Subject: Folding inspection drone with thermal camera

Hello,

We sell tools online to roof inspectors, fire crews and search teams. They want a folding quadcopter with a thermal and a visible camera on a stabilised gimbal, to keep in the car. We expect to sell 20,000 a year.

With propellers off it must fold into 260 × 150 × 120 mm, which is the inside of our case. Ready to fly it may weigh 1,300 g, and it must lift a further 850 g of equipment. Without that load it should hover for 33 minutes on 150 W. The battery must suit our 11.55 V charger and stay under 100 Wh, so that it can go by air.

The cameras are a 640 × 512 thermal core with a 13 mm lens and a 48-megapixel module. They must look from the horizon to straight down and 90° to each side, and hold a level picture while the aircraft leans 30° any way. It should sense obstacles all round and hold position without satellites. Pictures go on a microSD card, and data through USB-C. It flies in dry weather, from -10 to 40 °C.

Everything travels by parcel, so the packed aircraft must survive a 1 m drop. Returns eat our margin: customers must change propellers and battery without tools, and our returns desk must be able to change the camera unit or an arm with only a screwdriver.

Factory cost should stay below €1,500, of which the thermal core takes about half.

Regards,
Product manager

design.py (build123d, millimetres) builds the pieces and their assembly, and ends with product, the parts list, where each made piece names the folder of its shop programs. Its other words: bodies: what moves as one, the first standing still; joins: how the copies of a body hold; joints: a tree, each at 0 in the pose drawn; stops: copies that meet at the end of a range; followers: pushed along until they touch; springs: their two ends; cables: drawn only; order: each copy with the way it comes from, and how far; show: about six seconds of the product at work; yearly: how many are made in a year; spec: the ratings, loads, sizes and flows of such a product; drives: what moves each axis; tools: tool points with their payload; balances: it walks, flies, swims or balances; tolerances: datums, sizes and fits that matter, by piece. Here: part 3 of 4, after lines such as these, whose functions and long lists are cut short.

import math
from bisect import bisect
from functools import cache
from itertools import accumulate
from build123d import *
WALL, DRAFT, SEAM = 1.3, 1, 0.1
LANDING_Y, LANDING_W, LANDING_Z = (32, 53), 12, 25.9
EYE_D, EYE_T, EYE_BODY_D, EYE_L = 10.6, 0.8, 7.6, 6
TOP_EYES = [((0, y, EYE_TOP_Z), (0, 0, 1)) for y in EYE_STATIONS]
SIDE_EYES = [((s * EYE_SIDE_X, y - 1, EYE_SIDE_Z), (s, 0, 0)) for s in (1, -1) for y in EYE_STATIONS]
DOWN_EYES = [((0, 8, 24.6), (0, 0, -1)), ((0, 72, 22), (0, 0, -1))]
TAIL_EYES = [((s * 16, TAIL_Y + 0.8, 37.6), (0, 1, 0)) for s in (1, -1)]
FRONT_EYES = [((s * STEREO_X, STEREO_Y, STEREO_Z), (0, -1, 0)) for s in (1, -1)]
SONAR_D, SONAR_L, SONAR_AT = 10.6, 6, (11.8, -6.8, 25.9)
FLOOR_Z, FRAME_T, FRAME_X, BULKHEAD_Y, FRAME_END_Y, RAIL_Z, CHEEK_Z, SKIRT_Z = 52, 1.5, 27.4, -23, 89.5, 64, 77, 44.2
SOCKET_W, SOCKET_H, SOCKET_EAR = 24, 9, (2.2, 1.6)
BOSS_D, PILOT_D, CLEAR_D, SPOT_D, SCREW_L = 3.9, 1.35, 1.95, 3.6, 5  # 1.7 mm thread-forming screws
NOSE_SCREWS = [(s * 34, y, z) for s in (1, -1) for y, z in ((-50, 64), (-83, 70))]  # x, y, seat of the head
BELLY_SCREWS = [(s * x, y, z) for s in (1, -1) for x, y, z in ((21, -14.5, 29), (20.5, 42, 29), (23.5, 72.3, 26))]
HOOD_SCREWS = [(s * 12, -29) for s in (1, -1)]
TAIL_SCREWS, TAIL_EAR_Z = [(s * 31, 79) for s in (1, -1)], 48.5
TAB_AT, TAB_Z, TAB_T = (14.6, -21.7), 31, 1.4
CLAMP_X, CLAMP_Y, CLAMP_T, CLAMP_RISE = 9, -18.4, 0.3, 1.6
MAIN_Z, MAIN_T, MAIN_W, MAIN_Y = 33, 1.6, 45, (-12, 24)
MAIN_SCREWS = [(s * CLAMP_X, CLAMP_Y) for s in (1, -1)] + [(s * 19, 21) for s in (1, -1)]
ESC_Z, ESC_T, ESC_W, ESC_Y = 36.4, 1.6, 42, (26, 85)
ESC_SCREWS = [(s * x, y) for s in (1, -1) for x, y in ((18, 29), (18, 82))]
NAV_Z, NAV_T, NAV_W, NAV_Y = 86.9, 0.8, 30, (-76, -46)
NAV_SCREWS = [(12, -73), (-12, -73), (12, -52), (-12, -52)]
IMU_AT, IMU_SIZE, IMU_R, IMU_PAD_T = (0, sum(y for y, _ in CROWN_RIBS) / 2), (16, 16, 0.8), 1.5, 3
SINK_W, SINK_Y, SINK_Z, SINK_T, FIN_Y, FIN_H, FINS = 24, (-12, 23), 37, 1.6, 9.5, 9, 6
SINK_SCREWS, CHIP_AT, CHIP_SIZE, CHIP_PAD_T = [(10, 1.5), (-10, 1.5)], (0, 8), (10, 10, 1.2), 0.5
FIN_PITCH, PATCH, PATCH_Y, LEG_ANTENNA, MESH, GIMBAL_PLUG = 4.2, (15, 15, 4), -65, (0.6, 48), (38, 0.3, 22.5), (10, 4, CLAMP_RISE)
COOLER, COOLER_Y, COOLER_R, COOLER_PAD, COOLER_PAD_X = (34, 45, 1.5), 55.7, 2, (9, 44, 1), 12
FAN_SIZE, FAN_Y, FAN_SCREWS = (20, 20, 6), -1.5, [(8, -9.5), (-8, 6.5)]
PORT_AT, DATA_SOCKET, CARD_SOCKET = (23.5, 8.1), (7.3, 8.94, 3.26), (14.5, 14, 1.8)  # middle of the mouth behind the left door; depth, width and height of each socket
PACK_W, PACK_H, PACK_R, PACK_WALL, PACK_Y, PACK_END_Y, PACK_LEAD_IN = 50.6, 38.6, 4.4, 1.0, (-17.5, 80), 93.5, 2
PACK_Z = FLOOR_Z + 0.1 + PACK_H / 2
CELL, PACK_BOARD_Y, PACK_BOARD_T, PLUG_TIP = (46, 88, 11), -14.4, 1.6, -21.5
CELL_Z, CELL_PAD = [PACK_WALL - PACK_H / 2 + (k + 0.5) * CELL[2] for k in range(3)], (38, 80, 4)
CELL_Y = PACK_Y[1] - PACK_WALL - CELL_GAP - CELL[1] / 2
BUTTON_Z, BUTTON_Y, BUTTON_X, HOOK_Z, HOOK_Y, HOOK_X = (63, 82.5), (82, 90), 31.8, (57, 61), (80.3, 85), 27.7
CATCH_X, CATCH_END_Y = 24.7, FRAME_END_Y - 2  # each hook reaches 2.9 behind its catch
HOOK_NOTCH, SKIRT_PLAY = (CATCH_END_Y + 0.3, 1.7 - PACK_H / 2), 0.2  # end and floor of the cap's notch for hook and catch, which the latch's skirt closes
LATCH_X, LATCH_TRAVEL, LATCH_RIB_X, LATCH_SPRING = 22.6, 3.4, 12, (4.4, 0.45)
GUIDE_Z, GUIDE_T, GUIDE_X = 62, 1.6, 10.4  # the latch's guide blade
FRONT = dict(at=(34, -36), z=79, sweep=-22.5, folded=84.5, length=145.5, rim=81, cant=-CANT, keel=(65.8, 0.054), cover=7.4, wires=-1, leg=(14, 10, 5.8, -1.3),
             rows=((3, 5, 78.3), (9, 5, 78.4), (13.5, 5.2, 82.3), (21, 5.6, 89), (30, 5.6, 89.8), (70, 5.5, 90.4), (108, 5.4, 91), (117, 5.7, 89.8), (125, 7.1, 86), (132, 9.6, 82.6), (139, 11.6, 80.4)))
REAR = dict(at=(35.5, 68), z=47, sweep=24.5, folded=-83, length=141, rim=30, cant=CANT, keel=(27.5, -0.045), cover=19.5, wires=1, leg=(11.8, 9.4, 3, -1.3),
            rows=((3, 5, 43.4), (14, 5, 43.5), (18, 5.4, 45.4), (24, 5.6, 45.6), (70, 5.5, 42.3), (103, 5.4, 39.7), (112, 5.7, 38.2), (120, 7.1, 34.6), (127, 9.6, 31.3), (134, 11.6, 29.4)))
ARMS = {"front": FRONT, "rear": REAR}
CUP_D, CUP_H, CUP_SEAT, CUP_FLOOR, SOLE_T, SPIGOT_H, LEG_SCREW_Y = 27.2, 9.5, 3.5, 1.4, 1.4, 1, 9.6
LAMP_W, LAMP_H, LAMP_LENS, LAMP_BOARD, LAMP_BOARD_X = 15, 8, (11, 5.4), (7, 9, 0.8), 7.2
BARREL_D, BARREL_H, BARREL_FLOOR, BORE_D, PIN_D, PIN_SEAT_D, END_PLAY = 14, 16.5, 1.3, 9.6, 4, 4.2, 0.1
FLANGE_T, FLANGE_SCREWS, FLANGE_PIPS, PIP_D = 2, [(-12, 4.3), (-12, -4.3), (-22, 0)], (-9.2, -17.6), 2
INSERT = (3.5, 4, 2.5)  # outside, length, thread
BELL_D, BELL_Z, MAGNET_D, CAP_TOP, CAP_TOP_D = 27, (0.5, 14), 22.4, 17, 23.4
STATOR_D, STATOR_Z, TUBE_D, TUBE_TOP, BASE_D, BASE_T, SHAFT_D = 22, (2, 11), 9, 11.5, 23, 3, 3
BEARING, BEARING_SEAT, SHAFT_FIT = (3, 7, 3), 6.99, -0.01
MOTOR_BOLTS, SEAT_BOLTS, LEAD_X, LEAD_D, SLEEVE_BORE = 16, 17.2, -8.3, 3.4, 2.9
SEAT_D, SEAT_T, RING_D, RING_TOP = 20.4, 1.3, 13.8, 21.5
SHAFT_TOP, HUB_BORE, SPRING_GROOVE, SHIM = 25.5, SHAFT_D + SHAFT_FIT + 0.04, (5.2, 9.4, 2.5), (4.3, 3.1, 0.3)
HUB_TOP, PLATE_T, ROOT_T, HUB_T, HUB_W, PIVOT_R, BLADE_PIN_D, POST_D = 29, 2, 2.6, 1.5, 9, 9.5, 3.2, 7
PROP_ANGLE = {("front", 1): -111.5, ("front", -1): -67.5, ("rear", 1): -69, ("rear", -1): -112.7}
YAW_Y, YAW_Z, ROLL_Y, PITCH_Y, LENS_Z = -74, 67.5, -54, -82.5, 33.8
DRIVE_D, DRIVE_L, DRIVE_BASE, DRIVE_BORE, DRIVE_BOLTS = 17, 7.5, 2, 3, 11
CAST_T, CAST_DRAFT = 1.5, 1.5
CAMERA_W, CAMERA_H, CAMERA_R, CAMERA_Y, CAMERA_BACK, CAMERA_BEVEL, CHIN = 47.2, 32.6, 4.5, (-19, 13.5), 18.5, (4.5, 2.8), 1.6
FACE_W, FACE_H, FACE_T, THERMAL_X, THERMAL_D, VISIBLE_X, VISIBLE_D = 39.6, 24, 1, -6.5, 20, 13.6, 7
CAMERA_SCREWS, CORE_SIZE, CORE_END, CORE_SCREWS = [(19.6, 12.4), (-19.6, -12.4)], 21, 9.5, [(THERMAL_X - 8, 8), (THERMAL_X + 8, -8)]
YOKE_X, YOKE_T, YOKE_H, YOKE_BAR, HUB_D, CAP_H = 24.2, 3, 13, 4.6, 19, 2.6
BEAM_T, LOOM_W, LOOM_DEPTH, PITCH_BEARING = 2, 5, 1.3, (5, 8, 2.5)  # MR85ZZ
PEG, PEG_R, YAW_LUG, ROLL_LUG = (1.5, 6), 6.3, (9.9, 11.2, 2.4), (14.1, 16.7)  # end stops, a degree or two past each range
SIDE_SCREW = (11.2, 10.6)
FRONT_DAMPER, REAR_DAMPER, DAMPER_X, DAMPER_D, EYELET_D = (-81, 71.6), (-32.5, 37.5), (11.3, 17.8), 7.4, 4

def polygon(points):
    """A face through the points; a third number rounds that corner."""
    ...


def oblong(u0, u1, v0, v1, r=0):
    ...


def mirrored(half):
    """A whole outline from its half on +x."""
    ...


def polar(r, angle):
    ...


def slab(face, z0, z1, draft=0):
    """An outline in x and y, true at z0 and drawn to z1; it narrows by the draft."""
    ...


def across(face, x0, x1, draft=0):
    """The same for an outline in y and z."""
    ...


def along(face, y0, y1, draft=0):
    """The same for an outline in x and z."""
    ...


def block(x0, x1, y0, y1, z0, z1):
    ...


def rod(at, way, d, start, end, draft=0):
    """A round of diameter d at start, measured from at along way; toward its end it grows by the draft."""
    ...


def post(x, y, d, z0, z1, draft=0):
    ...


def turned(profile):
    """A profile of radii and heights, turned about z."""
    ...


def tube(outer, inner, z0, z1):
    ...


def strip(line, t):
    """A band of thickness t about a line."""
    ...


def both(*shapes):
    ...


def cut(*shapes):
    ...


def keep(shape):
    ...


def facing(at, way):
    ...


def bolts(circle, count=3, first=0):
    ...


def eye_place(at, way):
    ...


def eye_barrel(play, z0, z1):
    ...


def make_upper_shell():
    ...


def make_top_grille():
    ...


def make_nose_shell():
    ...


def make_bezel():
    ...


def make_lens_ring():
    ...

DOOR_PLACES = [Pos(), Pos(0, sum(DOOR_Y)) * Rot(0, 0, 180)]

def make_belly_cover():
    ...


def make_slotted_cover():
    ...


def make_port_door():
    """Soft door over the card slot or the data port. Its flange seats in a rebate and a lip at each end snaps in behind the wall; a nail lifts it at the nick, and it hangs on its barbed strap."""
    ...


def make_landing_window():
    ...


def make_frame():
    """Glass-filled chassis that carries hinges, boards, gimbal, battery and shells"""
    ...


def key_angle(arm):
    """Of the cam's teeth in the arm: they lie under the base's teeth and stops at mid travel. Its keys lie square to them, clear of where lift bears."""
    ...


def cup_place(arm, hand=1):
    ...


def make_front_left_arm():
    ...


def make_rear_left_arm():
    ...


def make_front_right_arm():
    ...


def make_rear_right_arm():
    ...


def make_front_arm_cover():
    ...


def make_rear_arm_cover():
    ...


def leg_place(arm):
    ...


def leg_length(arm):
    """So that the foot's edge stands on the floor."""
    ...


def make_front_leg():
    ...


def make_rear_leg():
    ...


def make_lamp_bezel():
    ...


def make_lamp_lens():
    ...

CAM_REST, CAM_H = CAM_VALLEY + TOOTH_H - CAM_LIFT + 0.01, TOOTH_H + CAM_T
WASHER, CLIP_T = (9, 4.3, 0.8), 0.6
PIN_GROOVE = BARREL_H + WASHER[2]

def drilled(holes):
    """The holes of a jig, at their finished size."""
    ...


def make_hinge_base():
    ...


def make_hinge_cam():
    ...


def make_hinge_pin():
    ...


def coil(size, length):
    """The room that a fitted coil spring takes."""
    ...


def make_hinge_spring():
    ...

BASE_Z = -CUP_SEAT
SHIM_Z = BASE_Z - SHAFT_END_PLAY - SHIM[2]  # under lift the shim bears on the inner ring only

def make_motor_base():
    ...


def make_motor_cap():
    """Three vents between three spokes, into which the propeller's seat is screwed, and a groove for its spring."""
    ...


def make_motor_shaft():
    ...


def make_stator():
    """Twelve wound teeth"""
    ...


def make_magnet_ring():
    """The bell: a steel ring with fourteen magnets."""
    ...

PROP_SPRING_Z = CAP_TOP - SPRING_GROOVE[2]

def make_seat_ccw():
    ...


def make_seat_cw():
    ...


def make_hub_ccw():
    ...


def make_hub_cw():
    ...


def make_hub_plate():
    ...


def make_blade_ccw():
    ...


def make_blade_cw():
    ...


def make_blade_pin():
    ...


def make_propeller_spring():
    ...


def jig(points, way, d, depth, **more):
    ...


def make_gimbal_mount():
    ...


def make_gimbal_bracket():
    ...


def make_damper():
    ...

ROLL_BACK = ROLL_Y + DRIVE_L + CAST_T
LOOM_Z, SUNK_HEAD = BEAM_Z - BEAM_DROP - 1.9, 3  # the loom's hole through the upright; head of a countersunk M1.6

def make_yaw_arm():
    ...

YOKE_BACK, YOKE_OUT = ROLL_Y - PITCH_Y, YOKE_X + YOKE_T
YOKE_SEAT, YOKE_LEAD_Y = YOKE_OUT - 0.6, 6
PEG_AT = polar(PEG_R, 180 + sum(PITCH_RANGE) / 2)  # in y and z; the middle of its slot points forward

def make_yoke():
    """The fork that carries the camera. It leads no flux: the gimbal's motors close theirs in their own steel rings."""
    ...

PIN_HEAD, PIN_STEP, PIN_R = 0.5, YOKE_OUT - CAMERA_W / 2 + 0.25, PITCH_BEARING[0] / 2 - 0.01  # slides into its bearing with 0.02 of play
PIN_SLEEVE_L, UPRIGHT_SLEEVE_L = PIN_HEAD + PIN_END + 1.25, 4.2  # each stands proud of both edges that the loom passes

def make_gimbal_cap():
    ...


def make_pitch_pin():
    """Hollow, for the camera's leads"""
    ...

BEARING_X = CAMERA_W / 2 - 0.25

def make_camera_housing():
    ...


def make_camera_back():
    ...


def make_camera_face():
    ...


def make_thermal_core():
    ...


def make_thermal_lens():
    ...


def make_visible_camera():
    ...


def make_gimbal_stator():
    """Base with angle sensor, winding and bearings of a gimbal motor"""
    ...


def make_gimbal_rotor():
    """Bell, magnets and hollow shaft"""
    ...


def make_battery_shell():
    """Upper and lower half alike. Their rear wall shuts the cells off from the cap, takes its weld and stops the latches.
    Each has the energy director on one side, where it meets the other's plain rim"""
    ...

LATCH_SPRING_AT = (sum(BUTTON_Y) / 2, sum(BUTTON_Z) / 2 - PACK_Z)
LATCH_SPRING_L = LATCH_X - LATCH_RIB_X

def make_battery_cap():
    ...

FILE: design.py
@cache
def latch():
    """A ribbed button with a hook below it. A blade between the two runs in the cap's guides and keeps it from rocking; its peg guides the spring and ends the stroke.
    The plate's skirt closes the cap's notch under the hook."""
    (z0, z1), (h0, h1), (y, z) = [v - PACK_Z for v in BUTTON_Z], [v - PACK_Z for v in HOOK_Z], LATCH_SPRING_AT
    inside = PACK_W / 2 - WALL - 0.12
    near, far, low, top, heel, hem = HOOK_Y[0] - 0.1, PACK_END_Y - WALL - 0.1, h0 - 0.6, z1 + 0.6, HOOK_NOTCH[0] - SKIRT_PLAY, HOOK_NOTCH[1] + SKIRT_PLAY
    with BuildPart() as part:
        add(across(polygon([(near, hem, 0.3), (heel, hem, 0.3), (heel, low), (far, low, 1), (far, top, 1), (near, top, 1)]), LATCH_X, inside))
        add(across(oblong(*BUTTON_Y, z0, z1, 2.4), inside, BUTTON_X, 0.7))
        add(slab(polygon([(inside, HOOK_Y[0]), (CATCH_X - 0.3, HOOK_Y[0]), (HOOK_X, HOOK_Y[1] - 0.6), (HOOK_X, HOOK_Y[1]), (inside, HOOK_Y[1])]), h0, h1))
        for a, b in ((z0 + WALL, z - 2.6), (z + 2.6, z1 - WALL)):
            cut(across(oblong(BUTTON_Y[0] + WALL, BUTTON_Y[1] - WALL, a, b, 1.2), LATCH_X, BUTTON_X - WALL, DRAFT))
        add(across(oblong(BUTTON_Y[0], PACK_END_Y - WALL - 0.1, GUIDE_Z - PACK_Z - GUIDE_T / 2, GUIDE_Z - PACK_Z + GUIDE_T / 2), LATCH_X + 0.5, GUIDE_X, 0.5))
        add(rod((0, y, z), (1, 0, 0), LATCH_SPRING[0] - 2 * LATCH_SPRING[1] - 0.5, LATCH_RIB_X + LATCH_TRAVEL, LATCH_X, 0.7))
        cut(*[block(BUTTON_X - 0.25, 40, BUTTON_Y[0], BUTTON_Y[1], v - 0.5, v + 0.5) for v in [z + 1.9 * k for k in range(-4, 5)]])
    return part.part


def make_left_latch():
    return latch()


def make_right_latch():
    return mirror(latch(), Plane.YZ)


def make_latch_spring():
    return coil(LATCH_SPRING, LATCH_SPRING_L)


# ---------------------------------------------------------------- sensors, boards and cooling
def make_vision_camera():
    with BuildPart() as camera:
        add(turned([(0, -EYE_T), (EYE_D / 2, -EYE_T), (EYE_D / 2, 0.1), (EYE_D / 2 - 0.6, 0.1), (EYE_D / 2 - 0.7, -0.1), (2, -0.1), (1.3, -0.6), (0, -0.3)]))
        add(eye_barrel(0, -EYE_L, -EYE_T))
    return camera.part


def make_sonar():
    """Open ultrasonic transducer behind a mesh."""
    with BuildPart() as sonar:
        add(turned([(0, -SONAR_L), (SONAR_D / 2, -SONAR_L), (SONAR_D / 2, -0.3), (SONAR_D / 2 - 0.3, 0), (3.9, 0), (3.9, -0.4), (0, -0.4)]))
        cut(*[block(k - 0.15, k + 0.15, -4, 4, -0.7, 0).rotate(Axis.Z, a) & post(0, 0, 7.4, -1, 1) for k in range(-3, 4) for a in (0, 90)])
    return sonar.part


# Outline, screw holes and thickness of each board, in its own frame
TONGUE = (CLAMP_X + 2.4, CLAMP_Y - 2.4)
NOTCH_X, NOTCH_AT = BELLY_SCREWS[1][0] - 2.6, BELLY_SCREWS[1][1]
BOARDS = {
    "main": (mirrored([(TONGUE[0], TONGUE[1], 1.5), (TONGUE[0], MAIN_Y[0], 1), (MAIN_W / 2, MAIN_Y[0], 1.5), (MAIN_W / 2, MAIN_Y[1], 1.5)]), MAIN_SCREWS + SINK_SCREWS, MAIN_T),
    "motor": (mirrored([(ESC_W / 2, ESC_Y[0], 1.5), (ESC_W / 2, NOTCH_AT - 2.6), (NOTCH_X, NOTCH_AT - 2.6, 1.5), (NOTCH_X, NOTCH_AT + 2.6, 1.5), (ESC_W / 2, NOTCH_AT + 2.6), (ESC_W / 2, ESC_Y[1], 1.5)]), ESC_SCREWS, ESC_T),
    "navigation": (mirrored([(NAV_W / 2, NAV_Y[0], 2), (NAV_W / 2, NAV_Y[1], 2)]), NAV_SCREWS, NAV_T),
    "inertial": (mirrored([(IMU_SIZE[0] / 2, -IMU_SIZE[1] / 2, IMU_R), (IMU_SIZE[0] / 2, IMU_SIZE[1] / 2, IMU_R)]), [], IMU_SIZE[2]),
    "lamp": (mirrored([(LAMP_BOARD[0] / 2, -LAMP_BOARD[1] / 2, 1.5), (LAMP_BOARD[0] / 2, LAMP_BOARD[1] / 2, 1.5)]), [], LAMP_BOARD[2]),
    "landing": (mirrored([(14, -18, 2), (14, 18, 2)]), [], 0.8),
    "camera": (mirrored([(17.2, -14, 2), (17.2, 14, 2)]), [(x, -z) for x, z in CORE_SCREWS], 1.6),
    "battery": (mirrored([(23, -14.5, 2), (23, 14.5, 2)]), [], PACK_BOARD_T),
}
BOARD_HOLE = 1.9
# Where leads end on the boards, in each board's own frame
PHASE_X, PHASE_PITCH, CHANNEL_Y, SUPPLY_PAD, SIGNAL_PLUG, LAMP_PADS = 15.3, 7.8, {"front": 44, "rear": 67.4}, (10.6, 29.2), (0, 29.3), {"front": (19.2, 35.5), "rear": (19.2, 60.5)}
MAIN_PLUGS = {"motor": (19.3, -4.7), "navigation": (-19.5, -6.5), "inertial": (-14.1, -6.5), "fan": (13.9, -8), "belly": (-10.8, 20.4), "pack": (0, -15), "antenna": (19.6, -8.4)}
VISION_PLUGS = {"top": (-18.3, 2), "nose": (-18.3, 13.5), "belly": (0, 14.9)}
NAV_PLUG, IMU_PLUG, LAMP_HOLES, LANDING_PADS = (-11.2, -62.5), (0, 4.2), (-2.1, 1.1), (2, 10.2)
CAMERA_PLUGS = {"aircraft": (-14.6, 3.4), "video": (9, 6.6), "yaw": (-6.8, -10.6), "roll": (3.4, -10.6), "pitch": (13.8, -7.6), "thermal": (-10, 11.2), "visible": (9, 11.2)}
CELL_PADS, BUTTON_PADS = [(-18.2, 10), (-9, 12.3), (9, 12.3), (18.2, 10)], (17.5, -12)
PEAK_AMPS = 60  # the flight controller's cap; four motors at 15 A and the electronics would draw 62


def board(name):
    outline, holes, thickness = BOARDS[name]
    with BuildPart() as part:
        add(slab(polygon(outline), 0, thickness))
        if holes:
            cut(*[post(x, y, BOARD_HOLE, -1, 3) for x, y in holes])
    return part.part


def make_main_board():
    return board("main")


def make_motor_board():
    return board("motor")


def make_navigation_board():
    return board("navigation")


def make_inertial_board():
    return board("inertial")


def make_lamp_board():
    return board("lamp")


def make_landing_board():
    return board("landing")


def make_camera_board():
    return board("camera")


def make_battery_board():
    return board("battery")


def brick(w, l, h):
    with BuildPart() as part:
        Box(w, l, h, align=(Align.CENTER, Align.CENTER, Align.MIN))
    return part.part


def make_processor():
    return brick(*CHIP_SIZE)


def make_thermal_pad():
    return brick(*CHIP_SIZE[:2], CHIP_PAD_T)


def make_bridge_pad():
    return brick(*COOLER_PAD)


def make_cooling_plate():
    """Takes up the heat of the motor bridges and gives it to the fan's air"""
    with BuildPart() as plate:
        with BuildSketch():
            RectangleRounded(*COOLER[:2], COOLER_R)
        extrude(amount=COOLER[2])
    return plate.part


def make_inertial_pad():
    with BuildPart() as pad:
        add(slab(polygon(BOARDS["inertial"][0]), 0, IMU_PAD_T))
    return pad.part


def make_patch_antenna():
    return brick(*PATCH)


def make_leg_antenna():
    t, length = LEG_ANTENNA
    top, foot = [d / 2 - WALL - 0.05 for d in FRONT["leg"][:2]]
    wide = foot + (top - foot) * length / leg_length(FRONT)
    with BuildPart() as antenna:
        add(across(polygon(mirrored([(foot - 0.7, 0), (foot, 0.7), (wide, length)])), -t / 2, t / 2))
    return antenna.part


def make_inlet_mesh():
    return brick(*MESH)


def make_gimbal_plug():
    return brick(*GIMBAL_PLUG)


def make_data_socket():
    """USB-C socket. It stands on z = 0, with its mouth at x = 0."""
    depth, width, height = DATA_SOCKET
    with BuildPart() as socket:
        add(across(oblong(-width / 2, width / 2, 0, height, 1.2), -depth, 0))
        cut(across(oblong(0.3 - width / 2, width / 2 - 0.3, 0.3, height - 0.3, 1), 1 - depth, 1))
        add(block(0.9 - depth, -0.8, -3.35, 3.35, height / 2 - 0.35, height / 2 + 0.35))
    return socket.part


def make_card_socket():
    """Placed like the data socket; its rear end lies under the heat sink."""
    depth, width, height = CARD_SOCKET
    with BuildPart() as socket:
        add(block(-depth, 0, -width / 2, width / 2, 0, height))
        cut(block(1 - depth, 1, -5.6, 5.6, 0.4, 1.5))
    return socket.part


def make_battery_socket():
    """Its ears drop into the frame's slots; its mouth leads the plug in."""
    half, (reach, t), back, mouth = SOCKET_W / 2, SOCKET_EAR, BULKHEAD_Y - 0.3, PACK_Y[0] - 0.5
    with BuildPart() as socket:
        add([block(-half, half, back, mouth, -SOCKET_H / 2, SOCKET_H / 2), block(-half - reach, half + reach, back, back + t, -SOCKET_H / 2, SOCKET_H / 2)])
        cut(block(-10.05, 10.05, PLUG_TIP - 0.3, 0, -3.05, 3.05), along(oblong(-10.85, 10.85, -3.85, 3.85), mouth, mouth - 1, 45))
    return socket.part


def make_battery_plug():
    """Its flange lies behind the pack's front wall, and takes the pull."""
    with BuildPart() as plug:
        add([block(-10, 10, PLUG_TIP, PACK_BOARD_Y, -3, 3), block(-12, 12, PACK_Y[0] + PACK_WALL + 0.08, PACK_BOARD_Y, -4.5, 4.5)])
        cut(*[block(x - 0.3, x + 0.3, PLUG_TIP, PLUG_TIP + 2, -2, 4) for x in range(-8, 9, 2)])
    return plug.part


def make_cell():
    with BuildPart() as cell:
        Box(*CELL)
        fillet(cell.edges().filter_by(Axis.Y), 2.4)
    return cell.part


def make_cell_pad():
    """Soft open-cell foam that holds the cells down and gives 2.4 mm of their 3.6 mm of room when they swell."""
    with BuildPart() as pad:
        with BuildSketch():
            RectangleRounded(*CELL_PAD[:2], PACK_R)
        extrude(amount=CELL_PAD[2])
    return pad.part


def make_power_button():
    with BuildPart() as button:
        add(turned([(0, -5), (6, -5), (6, -WALL), (4.5, -WALL), (4.5, 0.1), (3.6, 0.1), (3.6, -0.1), (3.3, -0.1), (3.3, 0.2), (0, 0.3)]))
    return button.part


def make_fan():
    """Radial blower: draws from above and blows aft through the fins."""
    w, l, h = FAN_SIZE
    with BuildPart() as fan:
        add(slab(oblong(-w / 2, w / 2, -l / 2, l / 2, 1.5), 0, h))
        cut(tube(14, 6, 1, h + 1), block(-5.5, 8, 3, l, 1, h - 0.8))
        for x, y in FAN_SCREWS:
            cut(post(x, y - FAN_Y, 1.8, -1, h), block(x * 0.77, x * 2, (y - FAN_Y) * 0.77, (y - FAN_Y) * 2, 2, h + 1))
        add([block(2.9, 6.4, -0.2, 0.2, 1, h - 1).rotate(Axis.Z, 30 * k) for k in range(12)])
    return fan.part


SINK_HOLES = jig([(x, y, MAIN_Z + MAIN_T) for x, y in SINK_SCREWS], (0, 0, 1), 1.25, 5.6, tap=1.6, tap_depth=4.8)
SINK_HOLES += jig([(x, y, SINK_Z + SINK_T) for x, y in FAN_SCREWS], (0, 0, -1), 1.25, SINK_T + 1.5, tap=1.6, tap_depth=SINK_T + 0.8)


@cache
def sink_casting():
    top, (x, y), chip = SINK_Z + SINK_T, CHIP_AT, CHIP_SIZE[0] / 2
    with BuildPart() as sink:
        add(slab(oblong(-SINK_W / 2, SINK_W / 2, *SINK_Y, 2), SINK_Z, top))
        add(slab(oblong(x - chip - 0.1, x + chip + 0.1, y - chip - 0.1, y + chip + 0.1, 1), SINK_Z, MAIN_Z + MAIN_T + CHIP_SIZE[2] + CHIP_PAD_T, 3))
        add([post(u, v, 3.6, MAIN_Z + MAIN_T, SINK_Z, 3) for u, v in SINK_SCREWS])
        add([slab(oblong(u - 0.85, u + 0.85, FIN_Y, SINK_Y[1] - 0.5), top, top + FIN_H, 2) for u in [FIN_PITCH * (k - (FINS - 1) / 2) for k in range(FINS)]])
    return sink.part


def make_heat_sink():
    with BuildPart() as sink:
        add(sink_casting())
        cut(*drilled(SINK_HOLES))
    return sink.part


CLAMP_JOG, CLAMP_BEND, CLAMP_R, CLAMP_W, CLAMP_END = 5.3, 60, 0.3, 4.6, 2.2
CLAMP_FOOT = CLAMP_JOG + CLAMP_RISE / math.tan(math.radians(CLAMP_BEND))


def make_connector_clamp():
    """A joggled strap over the gimbal's plug; its feet lie on z = 0."""
    half = [(CLAMP_JOG, -CLAMP_RISE - CLAMP_T / 2), (CLAMP_FOOT, -CLAMP_T / 2), (13, -CLAMP_T / 2)]
    with BuildPart() as clamp:
        section = strip([(-x, z) for x, z in half[::-1]] + half, CLAMP_T)
        low_out, low_in, top_in, top_out = section.vertices().filter_by_position(Axis.X, -CLAMP_X, CLAMP_X).group_by(Axis.Y)
        section = section.fillet_2d(CLAMP_R + CLAMP_T, low_out + top_out)
        section = section.fillet_2d(CLAMP_R, [section.vertices().sort_by_distance(v)[0] for v in low_in + top_in])
        add(along(section, -4, 4))
        keep(slab(oblong(-CLAMP_X - CLAMP_END, CLAMP_X + CLAMP_END, -CLAMP_W / 2, CLAMP_W / 2, 2), -5, 1))
        cut(*both(post(CLAMP_X, 0, BOARD_HOLE, -2, 1)))
    return clamp.part


# ---------------------------------------------------------------- standard parts
def pan_screw(d, length, head, high, point):
    with BuildPart() as screw:
        add(turned([(0, -length), (point[0] / 2, -length), (d / 2, point[1] - length), (d / 2, 0), (head / 2, 0), (head / 2, high * 0.45), (head * 0.32, high), (0, high)]))
        cut(slab(polygon([polar(d * (0.46 if k % 2 else 0.31), 30 * k) for k in range(12)]), high + 1, high * 0.35))
    return screw.part


def make_shell_screw():
    return pan_screw(1.7, SCREW_L, 3.2, 1.41, (0.3, 1.36))


def make_tab_screw():
    return pan_screw(1.7, 6.5, 3.2, 1.41, (0.3, 1.36))


def make_hinge_screw():
    return pan_screw(INSERT[2], 6, 5, 2.1, (1.9, 0.3))


def make_hinge_insert():
    with BuildPart() as insert:
        add(tube(INSERT[0], INSERT[2], -INSERT[1], 0))
    return insert.part


def make_sunk_screw():
    """Its origin is the middle of its head's face."""
    with BuildPart() as screw:
        add(turned([(0, -4), (0.6, -4), (0.8, -3.8), (0.8, 0.8 - SUNK_HEAD / 2 - 0.05), (SUNK_HEAD / 2, -0.05), (SUNK_HEAD / 2, 0), (0, 0)]))
        cut(slab(polygon([polar(0.75 if k % 2 else 0.5, 30 * k) for k in range(12)]), 1, -0.6))
    return screw.part


def make_stop_peg():
    r, length = PEG[0] / 2, PEG[1]
    with BuildPart() as peg:
        add(turned([(0, 0), (r - 0.15, 0), (r, 0.15), (r, length - 0.15), (r - 0.15, length), (0, length)]))
    return peg.part


def make_motor_screw():
    return pan_screw(2, 4, 4, 1.6, (1.5, 0.24))


def make_small_screw():
    return pan_screw(1.6, 4, 3.2, 1.3, (1.2, 0.19))


def make_camera_screw():
    return pan_screw(1.6, 5, 3.2, 1.3, (1.2, 0.19))


def ring(outer, inner, h):
    with BuildPart() as part:
        add(tube(outer, inner, 0, h))
    return part.part


def make_short_sleeve():
    return ring(LEAD_D, SLEEVE_BORE, CAST_T)


def make_long_sleeve():
    return ring(LEAD_D, SLEEVE_BORE, BASE_T)


def make_pin_sleeve():
    return ring(LEAD_D, SLEEVE_BORE, PIN_SLEEVE_L)


def make_upright_sleeve():
    return ring(LEAD_D, SLEEVE_BORE, UPRIGHT_SLEEVE_L)


def make_shaft_shim():
    return ring(*SHIM)


def make_pitch_bearing_inner():
    return ring(5.9, PITCH_BEARING[0], PITCH_BEARING[2])


def make_pitch_bearing_outer():
    with BuildPart() as part:
        add(tube(PITCH_BEARING[1], 7.1, 0, PITCH_BEARING[2]))
        add(tube(7.4, 5.96, 0.3, PITCH_BEARING[2] - 0.3))
    return part.part


def make_bearing_inner():
    return ring(4.3, BEARING[0], BEARING[2])


def make_bearing_outer():
    with BuildPart() as part:
        add(tube(BEARING[1], 5.7, 0, BEARING[2]))
        add(tube(6, 4.36, 0.3, BEARING[2] - 0.3))
    return part.part


def make_hinge_washer():
    return ring(*WASHER)


def e_clip(groove, outer):
    with BuildPart() as clip:
        add(tube(outer, groove, 0, CLIP_T))
        cut(slab(polygon([(0, -groove * 0.42), (groove * 0.3, -groove * 0.42), (outer, -groove * 0.9), (outer, groove * 0.9), (groove * 0.3, groove * 0.42), (0, groove * 0.42)]), -1, 2))
    return clip.part


def make_hinge_clip():
    return e_clip(3.2, 7)


def make_shaft_clip():
    return e_clip(2.3, 6)


# ---------------------------------------------------------------- places
CORNERS = [("front", 1), ("front", -1), ("rear", 1), ("rear", -1)]  # 1: left, -1: right
CORNER_NAMES = ["front left", "front right", "rear left", "rear right"]
SPIN = [-1, 1, 1, -1]  # 1: counter-clockwise from above
UP, DOWN, FORE, AFT, LEFT, RIGHT = (0, 0, 1), (0, 0, -1), (0, -1, 0), (0, 1, 0), (1, 0, 0), (-1, 0, 0)


def heading(angle, hand):
    return angle if hand > 0 else 180 - angle


def seat_at(at, x_dir, z_dir):
    return Plane(at, x_dir, z_dir).location


HINGES = [Pos(hand * ARMS[end]["at"][0], ARMS[end]["at"][1], ARMS[end]["z"]) * Rot(0, 0, heading(0, hand)) for end, hand in CORNERS]
ROOTS = [Pos(hand * ARMS[end]["at"][0], ARMS[end]["at"][1]) * Rot(0, 0, heading(ARMS[end]["sweep"], hand)) for end, hand in CORNERS]
CAMS = [root * Rot(0, 0, hand * key_angle(ARMS[end])) * Pos(0, 0, ARMS[end]["z"] - CAM_REST) for root, (end, hand) in zip(ROOTS, CORNERS)]
CUPS = [root * cup_place(ARMS[end], hand) for root, (end, hand) in zip(ROOTS, CORNERS)]
ROTORS = [cup * Rot(0, 0, PROP_ANGLE[end, hand] - heading(ARMS[end]["sweep"], hand)) for cup, (end, hand) in zip(CUPS, CORNERS)]
BLADES = [rotor * Rot(0, 0, a) * Pos(PIVOT_R, 0) for rotor in ROTORS for a in (0, 180)]
COVERS = [root * Pos(0, 0, ARMS[end]["keel"][0]) * Rot(0, -math.degrees(math.atan(ARMS[end]["keel"][1])), 0) for root, (end, _) in zip(ROOTS, CORNERS)]
CAMERA, PACK = Pos(0, PITCH_Y, LENS_Z), Pos(0, 0, PACK_Z)
DRIVES = [seat_at((0, YAW_Y, YAW_Z + DRIVE_L), FORE, DOWN), seat_at((0, ROLL_Y + DRIVE_L, LENS_Z), DOWN, FORE), seat_at((YOKE_X, PITCH_Y, LENS_Z), FORE, RIGHT)]
BEARINGS = [cup * Pos(0, 0, z) for cup in CUPS for z in (BASE_Z, TUBE_TOP - BEARING[2])]
MOTOR_BOARD = Pos(0, 0, ESC_Z + ESC_T) * Rot(0, 180, 0)  # its parts and lands face the belly
CAMERA_BOARD = CAMERA * seat_at((0, CORE_END, 0), LEFT, AFT)
BATTERY_BOARD = PACK * seat_at((0, PACK_BOARD_Y, 0), LEFT, AFT)
LANDING_BOARD = seat_at((0, sum(LANDING_Y) / 2, LANDING_Z + 3), LEFT, DOWN)
SHORT_SLEEVES = [DRIVES[k] * Pos(0, 0, z) for k in (0, 1) for z in (-CAST_T, DRIVE_L)] + [CAMERA * facing((-YOKE_OUT, YOKE_LEAD_Y, 0), LEFT)]
MESH_PLACE = Pos(0, BULKHEAD_Y - FRAME_T, FLOOR_Z - FRAME_T) * Rot(math.degrees(math.atan2(0.6, FRONT["z"] - FLOOR_Z)), 0, 0) * Pos(0, -MESH[1] / 2, 4 - MESH[2])  # laps the bulkhead
EYES = FRONT_EYES + TOP_EYES + SIDE_EYES + DOWN_EYES + TAIL_EYES

# Screws by what they fasten: the middle of the head's seat, with z out of the work.
SHELL_SCREWS = {
    "nose": [facing(p, DOWN) for p in NOSE_SCREWS], "belly": [facing(p, DOWN) for p in BELLY_SCREWS],
    "hood": [facing((x, y, FRONT["z"] - FRAME_T), DOWN) for x, y in HOOD_SCREWS] + [facing((x, y, TAIL_EAR_Z - FRAME_T), DOWN) for x, y in TAIL_SCREWS],
    "main": [facing((x, y, MAIN_Z), DOWN) for x, y in MAIN_SCREWS[2:]],
    "motor": [facing((x, y, ESC_Z), DOWN) for x, y in ESC_SCREWS], "navigation": [Pos(x, y, NAV_Z + NAV_T) for x, y in NAV_SCREWS],
    **{f"leg {k}": [cup * facing((0, s * LEG_SCREW_Y, -CUP_H - 0.1), DOWN) for s in (1, -1)] for k, cup in enumerate(CUPS)}}
TAB_SCREWS = {"cover": [facing((s * TAB_AT[0], TAB_AT[1], TAB_Z - TAB_T - WALL), DOWN) for s in (1, -1)], "clamp": [facing((x, y, MAIN_Z - CLAMP_T), DOWN) for x, y in MAIN_SCREWS[:2]]}
SMALL_SCREWS = {
    **{f"seat {k}": [rotor * Pos(x, y, CAP_TOP + SEAT_T) for x, y in bolts(SEAT_BOLTS)] for k, rotor in enumerate(ROTORS)},
    **{f"{name} stator": [DRIVES[k] * facing((x, y, -CAST_T), DOWN) for x, y in bolts(DRIVE_BOLTS)] for k, name in enumerate(("yaw", "roll"))},
    "roll rotor": [DRIVES[1] * Pos(x, y, DRIVE_L + CAST_T) for x, y in bolts(DRIVE_BOLTS)],
    "camera board": [CAMERA * facing((x, CORE_END + BOARDS["camera"][2], z), AFT) for x, z in CORE_SCREWS],
    "sink": [facing((x, y, MAIN_Z), DOWN) for x, y in SINK_SCREWS], "fan": [Pos(x, y, SINK_Z + SINK_T + 2) for x, y in FAN_SCREWS]}
LONG_SCREWS = {"pitch stator": [DRIVES[2] * facing((x, y, -YOKE_T), DOWN) for x, y in bolts(DRIVE_BOLTS)],
               "back": [CAMERA * facing((x, CAMERA_Y[1] + 1.4, z), AFT) for x, z in CAMERA_SCREWS]}
SUNK_SCREWS = {"yaw rotor": [DRIVES[0] * Pos(x, y, DRIVE_L + BEAM_T) for x, y in bolts(DRIVE_BOLTS)], "side": [CAMERA * facing((0.05 - CAMERA_W / 2, *SIDE_SCREW), RIGHT)]}

if __name__ == "__main__":
    door, eye, sonar, lens_ring = make_port_door(), make_vision_camera(), make_sonar(), make_lens_ring()
    front_cover, rear_cover, front_leg, rear_leg, lamp_lens, lamp_board, antenna = make_front_arm_cover(), make_rear_arm_cover(), make_front_leg(), make_rear_leg(), make_lamp_lens(), make_lamp_board(), make_leg_antenna()
    hinge_base, hinge_cam, hinge_pin, hinge_spring, hinge_washer, hinge_clip = make_hinge_base(), make_hinge_cam(), make_hinge_pin(), make_hinge_spring(), make_hinge_washer(), make_hinge_clip()
    motor_base, motor_cap, shaft, stator, magnets, shaft_clip = make_motor_base(), make_motor_cap(), make_motor_shaft(), make_stator(), make_magnet_ring(), make_shaft_clip()
    seat_ccw, seat_cw, hub_ccw, hub_cw, hub_plate = make_seat_ccw(), make_seat_cw(), make_hub_ccw(), make_hub_cw(), make_hub_plate()
    lamp_bezel, shim, insert, sunk_screw, bridge_pad = make_lamp_bezel(), make_shaft_shim(), make_hinge_insert(), make_sunk_screw(), make_bridge_pad()
    blade_ccw, blade_cw, blade_pin, prop_spring = make_blade_ccw(), make_blade_cw(), make_blade_pin(), make_propeller_spring()
    damper, gimbal_stator, gimbal_rotor, gimbal_cap, inner_ring, outer_ring = make_damper(), make_gimbal_stator(), make_gimbal_rotor(), make_gimbal_cap(), make_bearing_inner(), make_bearing_outer()
    battery_shell, cell, latch_spring, long_sleeve, short_sleeve = make_battery_shell(), make_cell(), make_latch_spring(), make_long_sleeve(), make_short_sleeve()
    shell_screw, tab_screw, hinge_screw, motor_screw, small_screw, camera_screw = make_shell_screw(), make_tab_screw(), make_hinge_screw(), make_motor_screw(), make_small_screw(), make_camera_screw()
    assembly = Compound(children=[
        Pos() * make_frame(),  # Frame-1
        Pos() * make_upper_shell(),  # Upper shell-1
        Pos() * make_nose_shell(),  # Nose shell-1
        Pos() * make_belly_cover(),  # Belly cover-1
        Pos() * make_slotted_cover(),  # Slotted cover-1
        Pos() * make_bezel(),  # Bezel-1
        Pos() * make_top_grille(),  # Top grille-1
        Pos() * make_landing_window(),  # Landing window-1
        *[place * door for place in DOOR_PLACES],  # Port door
        *[eye_place(*e) * eye for e in EYES],  # Vision camera
        *[facing(*e) * lens_ring for e in FRONT_EYES],  # Lens ring
        *[facing((s * SONAR_AT[0], *SONAR_AT[1:]), DOWN) * sonar for s in (1, -1)],  # Sonar
        Pos(0, 0, MAIN_Z) * make_main_board(),  # Main board-1
        DOOR_PLACES[0] * Pos(*PORT_AT, MAIN_Z + MAIN_T) * make_data_socket(),  # Data socket-1
        DOOR_PLACES[1] * Pos(*PORT_AT, MAIN_Z + MAIN_T) * make_card_socket(),  # Card socket-1
        MOTOR_BOARD * make_motor_board(),  # Motor board-1
        *[Pos(s * COOLER_PAD_X, COOLER_Y, ESC_Z + ESC_T) * bridge_pad for s in (1, -1)],  # Bridge thermal pad
        Pos(0, COOLER_Y, ESC_Z + ESC_T + COOLER_PAD[2]) * make_cooling_plate(),  # Cooling plate-1
        Pos(0, 0, NAV_Z) * make_navigation_board(),  # Navigation board-1
        Pos(0, PATCH_Y, NAV_Z + NAV_T) * make_patch_antenna(),  # Patch antenna-1
        Pos(*IMU_AT, FRONT["z"]) * make_inertial_pad(),  # Inertial pad-1
        Pos(*IMU_AT, FRONT["z"] + IMU_PAD_T) * make_inertial_board(),  # Inertial board-1
        LANDING_BOARD * make_landing_board(),  # Landing lamp board-1
        Pos(*CHIP_AT, MAIN_Z + MAIN_T) * make_processor(),  # Processor-1
        Pos(*CHIP_AT, MAIN_Z + MAIN_T + CHIP_SIZE[2]) * make_thermal_pad(),  # Thermal pad-1
        Pos() * make_heat_sink(),  # Heat sink-1
        Pos(0, FAN_Y, SINK_Z + SINK_T) * make_fan(),  # Fan-1
        MESH_PLACE * make_inlet_mesh(),  # Inlet mesh-1
        Pos(0, CLAMP_Y, MAIN_Z - CLAMP_RISE) * make_gimbal_plug(),  # Gimbal plug-1
        Pos(0, CLAMP_Y, MAIN_Z) * make_connector_clamp(),  # Connector clamp-1
        PACK * make_battery_socket(),  # Battery socket-1
        ROOTS[0] * make_front_left_arm(),  # Front left arm-1
        ROOTS[1] * make_front_right_arm(),  # Front right arm-1
        ROOTS[2] * make_rear_left_arm(),  # Rear left arm-1
        ROOTS[3] * make_rear_right_arm(),  # Rear right arm-1
        *[place * front_cover for place in COVERS[:2]],  # Front arm cover
        *[place * rear_cover for place in COVERS[2:]],  # Rear arm cover
        *[cup * leg_place(FRONT) * front_leg for cup in CUPS[:2]],  # Front leg
        *[cup * leg_place(REAR) * rear_leg for cup in CUPS[2:]],  # Rear leg
        *[cup * leg_place(FRONT) * Pos(0, 0, WALL - leg_length(FRONT)) * antenna for cup in CUPS[:2]],  # Leg antenna
        *[cup * lamp_lens for cup in CUPS],  # Lamp lens
        *[cup * lamp_bezel for cup in CUPS],  # Lamp bezel
        *[cup * Pos(LAMP_BOARD_X, 0, SPIGOT_H - CUP_H) * lamp_board for cup in CUPS],  # Lamp board
        *[place * hinge_base for place in HINGES],  # Hinge base
        *[place * hinge_pin for place in HINGES],  # Hinge pin
        *[place * hinge_cam for place in CAMS],  # Hinge cam
        *[place * Pos(0, 0, BARREL_FLOOR - BARREL_H) * hinge_spring for place in HINGES],  # Hinge spring
        *[place * Pos(0, 0, -PIN_GROOVE) * hinge_washer for place in HINGES],  # Hinge washer
        *[place * Pos(0, 0, -PIN_GROOVE - CLIP_T) * hinge_clip for place in HINGES],  # Hinge clip
        *[place * Pos(x, y) * insert for place in HINGES for x, y in FLANGE_SCREWS],  # Hinge insert
        *[place * Pos(x, y, FLANGE_T) * hinge_screw for place in HINGES for x, y in FLANGE_SCREWS],  # Hinge screw
        *[cup * motor_base for cup in CUPS],  # Motor base
        *[cup * stator for cup in CUPS],  # Motor stator

        *[cup * facing((x, y, -CUP_SEAT - CUP_FLOOR), DOWN) * motor_screw for cup in CUPS for x, y in bolts(MOTOR_BOLTS)],  # Motor screw
        *[cup * Pos(LEAD_X, 0, BASE_Z) * long_sleeve for cup in CUPS],  # Long sleeve
        *[place * short_sleeve for place in SHORT_SLEEVES],  # Short sleeve
        *[place * outer_ring for place in BEARINGS],  # Bearing outer ring
        *[place * inner_ring for place in BEARINGS],  # Bearing inner ring
        *[rotor * magnets for rotor in ROTORS],  # Motor rotor
        *[rotor * motor_cap for rotor in ROTORS],  # Motor cap
        *[rotor * shaft for rotor in ROTORS],  # Motor shaft
        *[rotor * Pos(0, 0, SHIM_Z - CLIP_T) * shaft_clip for rotor in ROTORS],  # Shaft clip
        *[rotor * Pos(0, 0, SHIM_Z) * shim for rotor in ROTORS],  # Shaft shim
        *[rotor * seat_ccw for rotor, spin in zip(ROTORS, SPIN) if spin > 0],  # Propeller seat CCW
        *[rotor * seat_cw for rotor, spin in zip(ROTORS, SPIN) if spin < 0],  # Propeller seat CW
        *[rotor * Pos(0, 0, PROP_SPRING_Z) * prop_spring for rotor in ROTORS],  # Propeller spring
        *[rotor * hub_ccw for rotor, spin in zip(ROTORS, SPIN) if spin > 0],  # Propeller hub CCW
        *[rotor * hub_cw for rotor, spin in zip(ROTORS, SPIN) if spin < 0],  # Propeller hub CW
        *[rotor * hub_plate for rotor in ROTORS],  # Hub plate
        *[place * blade_ccw for k, place in enumerate(BLADES) if SPIN[k // 2] > 0],  # Propeller blade CCW
        *[place * blade_cw for k, place in enumerate(BLADES) if SPIN[k // 2] < 0],  # Propeller blade CW
        *[place * blade_pin for place in BLADES],  # Blade pin
        Pos() * make_gimbal_mount(),  # Gimbal mount-1
        Pos() * make_gimbal_bracket(),  # Gimbal bracket-1
        *[facing((s * sum(DAMPER_X) / 2, *at), LEFT) * damper for at in (FRONT_DAMPER, REAR_DAMPER) for s in (1, -1)],  # Damper
        *[place * gimbal_stator for place in DRIVES],  # Gimbal motor stator
        *[place * gimbal_rotor for place in DRIVES],  # Gimbal motor rotor
        Pos() * make_yaw_arm(),  # Yaw arm-1
        facing((0, ROLL_Y + 0.2, LOOM_Z), AFT) * make_upright_sleeve(),  # Upright sleeve-1
        CAMERA * make_yoke(),  # Yoke-1
        *[place * gimbal_cap for place in (facing((0, ROLL_BACK, LENS_Z), AFT), CAMERA * facing((YOKE_OUT, 0, 0), LEFT), CAMERA * facing((-YOKE_OUT, 0, 0), RIGHT))],  # Gimbal cap
        CAMERA * facing((-YOKE_OUT, 0, 0), LEFT) * make_pitch_pin(),  # Pitch pin-1
        CAMERA * facing((-YOKE_OUT - PIN_HEAD, 0, 0), LEFT) * make_pin_sleeve(),  # Pin sleeve-1
        CAMERA * facing((-BEARING_X, 0, 0), LEFT) * make_pitch_bearing_outer(),  # Pitch bearing outer ring-1
        CAMERA * facing((-BEARING_X, 0, 0), LEFT) * make_pitch_bearing_inner(),  # Pitch bearing inner ring-1
        CAMERA * facing((0.6 - YOKE_OUT, *PEG_AT), LEFT) * make_stop_peg(),  # Stop peg-1
        CAMERA * make_camera_housing(),  # Camera housing-1
        CAMERA * make_camera_back(),  # Camera back-1
        CAMERA * make_camera_face(),  # Camera face-1
        CAMERA * Pos(THERMAL_X, 0, 0) * make_thermal_core(),  # Thermal camera-1
        CAMERA * facing((THERMAL_X, CAMERA_Y[0] + 5, 0), FORE) * make_thermal_lens(),  # Thermal lens-1
        CAMERA * Pos(VISIBLE_X, 0, 0) * make_visible_camera(),  # Visible camera-1
        CAMERA_BOARD * make_camera_board(),  # Camera board-1
        *[PACK * Rot(0, a, 0) * battery_shell for a in (0, 180)],  # Battery shell
        PACK * make_battery_cap(),  # Battery cap-1
        *[PACK * Pos(0, CELL_Y, z) * cell for z in CELL_Z],  # Cell
        PACK * Pos(0, CELL_Y, CELL_Z[2] + CELL[2] / 2) * make_cell_pad(),  # Cell pad-1
        BATTERY_BOARD * make_battery_board(),  # Battery board-1
        PACK * make_battery_plug(),  # Battery plug-1
        PACK * facing((0, PACK_END_Y, 0), AFT) * make_power_button(),  # Power button-1
        PACK * make_left_latch(),  # Left latch-1
        PACK * make_right_latch(),  # Right latch-1
        *[PACK * facing((s * LATCH_RIB_X, *LATCH_SPRING_AT), (s, 0, 0)) * latch_spring for s in (1, -1)],  # Latch spring
        *[place * shell_screw for places in SHELL_SCREWS.values() for place in places],  # Shell screw
        *[place * tab_screw for places in TAB_SCREWS.values() for place in places],  # Tab screw
        *[place * small_screw for places in SMALL_SCREWS.values() for place in places],  # Small screw
        *[place * camera_screw for places in LONG_SCREWS.values() for place in places],  # Camera screw
        *[place * sunk_screw for places in SUNK_SCREWS.values() for place in places],  # Countersunk screw
    ])


# ---------------------------------------------------------------- product
def spot(place, x=0, y=0, z=0):
    return [round(v, 3) for v in (place * Pos(x, y, z)).position]


def way(place, x=0, y=0, z=1):
    return [round(v, 5) for v in (place * Pos(x, y, z)).position - place.position]


def copies(name, *numbers):
    return [f"{name}-{n}" for n in numbers]


def screws(use):
    """The copies of the screws that fasten that."""
    for name, table in (("Shell screw", SHELL_SCREWS), ("Tab screw", TAB_SCREWS), ("Small screw", SMALL_SCREWS), ("Camera screw", LONG_SCREWS), ("Countersunk screw", SUNK_SCREWS)):
        uses = [key for key, places in table.items() for _ in places]
        if use in uses:
            return [f"{name}-{k + 1}" for k, key in enumerate(uses) if key == use]


def put(what, come=None, travel=20, **more):
    return {"put": [what] if isinstance(what, str) else what, **({"from": list(come), "travel": travel} if come else {}), **more}


def group(name, *steps):
    return {"group": name, "steps": list(steps)}


def made(name, material, finish, **more):
    return {name: {"folder": name.lower().replace(" ", "_"), "material": material, "finish": finish, **more}}


def bought(name, what, finish, material, grams, **more):
    return {name: {"bought": what, "finish": finish, "material": material, "grams": grams, **more}}


def tapped(d, pitch, pairs):
    return [{"male": False, "d": d, "pitch": pitch, "from": list(a), "to": list(b)} for a, b in pairs]


ORANGE, BLACK, GREY, DARK = "#ff5528 plastic", "#2b2b2c plastic", "#a3a4a8 paint", "#3a3b3e paint"
NYLON, CASTING = "PA6-GF30", "aluminium A380"
ROTOR_SET = "frameless brushless outrunner motor 2209, 900 KV, 12 slots, 14 poles, 13.2 V, 15 A peak, sensorless"
GIMBAL_MOTOR = "brushless gimbal motor 1706 with hollow shaft, bearings and magnetic encoder, 5 V, 0.6 A"
BATTERY_CONNECTOR = "blade battery connector, 9 pole, 60 A"
PIECES = {}
for entry in [
    made("Frame", NYLON, BLACK),
    *[made(n, "PC-ABS", ORANGE) for n in ("Upper shell", "Nose shell", "Belly cover", "Slotted cover", "Lens ring", "Battery cap", "Left latch", "Right latch")],
    made("Bezel", "PC", "#18181a plastic"), made("Lamp bezel", "PC-ABS", BLACK), made("Top grille", "PC-ABS", "#18181a plastic"), made("Port door", "TPU", ORANGE), made("Battery shell", "PC-ABS", BLACK),
    made("Landing window", "PC", "clear"), made("Lamp lens", "PC", "#e8ecf2 plastic"),
    *[made(f"{n.capitalize()} arm", NYLON, BLACK) for n in CORNER_NAMES],
    *[made(n, NYLON, BLACK) for n in ("Front arm cover", "Rear arm cover", "Front leg", "Rear leg", "Propeller seat CCW", "Propeller seat CW", "Propeller hub CCW", "Propeller hub CW", "Hub plate")],
    *[made(n, NYLON, "#3c3c3d plastic") for n in ("Propeller blade CCW", "Propeller blade CW")],
    *[made(n, "alloy steel 42CrMo4", "blackened steel") for n in ("Hinge base", "Hinge cam")], made("Hinge pin", "bolt steel 23MnB4", "steel"),
    *[made(n, "spring steel", "steel") for n in ("Hinge spring", "Propeller spring", "Latch spring")],
    made("Motor base", "aluminium 6061-T6", "black anodised aluminium"), made("Motor cap", "aluminium 6061-T6", "#c0262c anodised aluminium"), made("Motor shaft", "stainless steel 420", "stainless steel"),
    made("Blade pin", "cold-heading steel C10C", "nickel", set=True),
    *[made(n, CASTING, DARK) for n in ("Gimbal mount", "Gimbal bracket", "Camera face")], *[made(n, CASTING, GREY) for n in ("Yaw arm", "Yoke", "Camera housing", "Camera back")],
    made("Gimbal cap", "aluminium 6061-T6", "#a3a4a8 anodised aluminium"), made("Pitch pin", "stainless steel 303", "stainless steel"), made("Damper", "silicone", "black rubber"),
    made("Heat sink", CASTING, "aluminium"), made("Cooling plate", "aluminium 5052-H32", "aluminium"), made("Connector clamp", "stainless steel 304", "stainless steel"), *[made(n, "foam", "grey foam") for n in ("Inertial pad", "Cell pad")],
    *[made(f"{n} board", "FR4", "green") for n in ("Main", "Motor", "Navigation", "Inertial", "Lamp", "Landing lamp", "Camera", "Battery")],
    bought("Motor stator", ROTOR_SET, "copper", "steel", 22), bought("Motor rotor", ROTOR_SET, "#151516 paint", "steel", 14),
    bought("Gimbal motor stator", GIMBAL_MOTOR, DARK, "aluminium", 5, threads=tapped(1.6, 0.35, [((x, y, 0), (x, y, 3.2)) for x, y in bolts(DRIVE_BOLTS)])),
    bought("Gimbal motor rotor", GIMBAL_MOTOR, DARK, "aluminium", 4, threads=tapped(1.6, 0.35, [((x, y, DRIVE_L), (x, y, DRIVE_L - 2.8)) for x, y in bolts(DRIVE_BOLTS)])),
    bought("Thermal camera", "uncooled thermal camera core 640 x 512, 12 um, 13 mm lens, 5 V 0.8 W", "#1c1c1e paint", "aluminium", 26,
           threads=tapped(1.6, 0.35, [((x - THERMAL_X, CORE_END, z), (x - THERMAL_X, CORE_END - 4, z)) for x, z in CORE_SCREWS])),
    bought("Thermal lens", "germanium lens, 13 mm", "chrome", "glass", 1), bought("Visible camera", "camera module 48 MP, 1/2 inch, f/1.8, 3.3 V 0.4 W", "#56605c plastic", "plastic", 3),
    bought("Vision camera", "global-shutter camera module with window, 3.3 V 0.1 W", "#48494c plastic", "plastic", 0.8), bought("Sonar", "ultrasonic transducer 40 kHz", "#55504c paint", "aluminium", 1),
    bought("Processor", "vision and flight processor with radio, BGA 10 x 10, 3.3 V 2.5 W", "black plastic", "plastic", 0.4), bought("Thermal pad", "thermal pad 10 x 10 x 0.5, 6 W/mK", "grey rubber", "silicone", 0.15),
    bought("Bridge thermal pad", "self-adhesive thermal pad 9 x 44 x 1, 6 W/mK", "grey rubber", "silicone", 1.2),
    bought("Fan", "blower fan 20 x 20 x 6, 5 V 0.5 W", "black plastic", "plastic", 3), bought("Patch antenna", "ceramic satellite patch antenna 15 x 15 x 4", "#d9c9a8 plastic", "ceramic", 5),
    bought("Leg antenna", "printed dipole antenna 2.4 GHz with coax", "green", "FR4", 0.6), bought("Inlet mesh", "woven dust mesh 38 x 22.5", "black plastic", "PET", 0.2),
    *[bought(f"{n} sleeve", f"silicone cable sleeve 3.4 x 2.9, {length:.1f} long", "black rubber", "silicone", 0.01)
      for n, length in (("Long", BASE_T), ("Short", CAST_T), ("Upright", UPRIGHT_SLEEVE_L), ("Pin", PIN_SLEEVE_L))],
    bought("Shaft shim", "shim washer 3.1 x 4.3 x 0.3, selected by thickness", "steel", "steel", 0.02), *[bought(f"Pitch bearing {n} ring", "ball bearing MR85ZZ, 5 x 8 x 2.5", "steel", "steel", 0.17) for n in ("inner", "outer")],
    bought("Countersunk screw", "countersunk screw ISO 14581 M1.6 x 4", "steel", "steel", 0.06, threads=[{"male": True, "d": 1.6, "pitch": 0.35, "from": [0, 0, -0.75], "to": [0, 0, -4]}]),
    bought("Gimbal plug", "board-to-board connector, 24 pole, on flat cable", "black plastic", "plastic", 0.2),
    bought("Data socket", "USB-C receptacle, 16 pole", "steel", "steel", 1), bought("Card socket", "microSD card socket, push-push", "steel", "steel", 1),
    bought("Battery socket", BATTERY_CONNECTOR + ", socket", "black plastic", "plastic", 3), bought("Battery plug", BATTERY_CONNECTOR + ", plug", "black plastic", "plastic", 3),
    bought("Cell", "lithium polymer pouch cell 3.85 V, 7.1 Ah", "aluminium", "aluminium", 106), bought("Power button", "lit push button with charge display, 3.3 V", "dark grey plastic", "plastic", 1),
    # The M1.6 to M2.5 screws carry a locking patch, which their standard's name leaves out
    *[{n: {"bought": what}} for n, what in (("Shell screw", "TAPPING 1.7x5"), ("Tab screw", "TAPPING 1.7x6.5"), ("Hinge screw", "ISO7045 M2.5x6"), ("Hinge insert", "INSERT M2.5x4"), ("Stop peg", "ISO2338 1.5x6"), ("Motor screw", "ISO7045 M2x4"),
                                           ("Small screw", "ISO7045 M1.6x4"), ("Camera screw", "ISO7045 M1.6x5"), ("Hinge washer", "ISO7089 M4"), ("Hinge clip", "DIN6799 3.2"),
                                           ("Shaft clip", "DIN6799 2.3"), ("Bearing inner ring", "BEARING 683"), ("Bearing outer ring", "BEARING 683"))],
]:
    PIECES.update(entry)

BODIES, JOINS, JOINTS, STOPS, FOLLOWERS, SPRINGS, MOTORS, ARM_STEPS, PROP_STEPS, HUBS = {"frame": []}, [], [], [], [], [], [], [], [], []
BLADE_SWING, BLADE_FOLD, BLADE_FAN = 122.5, 90, 22  # folded, both blades point back along the arm, turned a little away from the body


def stowed(k):
    """What has to move before that arm folds."""
    end, hand = CORNERS[k]
    turn = heading(ARMS[end]["sweep"], hand) + 180 + hand * BLADE_FAN * (1 if end == "front" else -1) - BLADE_FOLD - PROP_ANGLE[end, hand]
    name = CORNER_NAMES[k]
    return {f"{name} rotor": round(turn % 360, 1), f"{name} blade 1": BLADE_FOLD, f"{name} blade 2": -BLADE_FOLD}
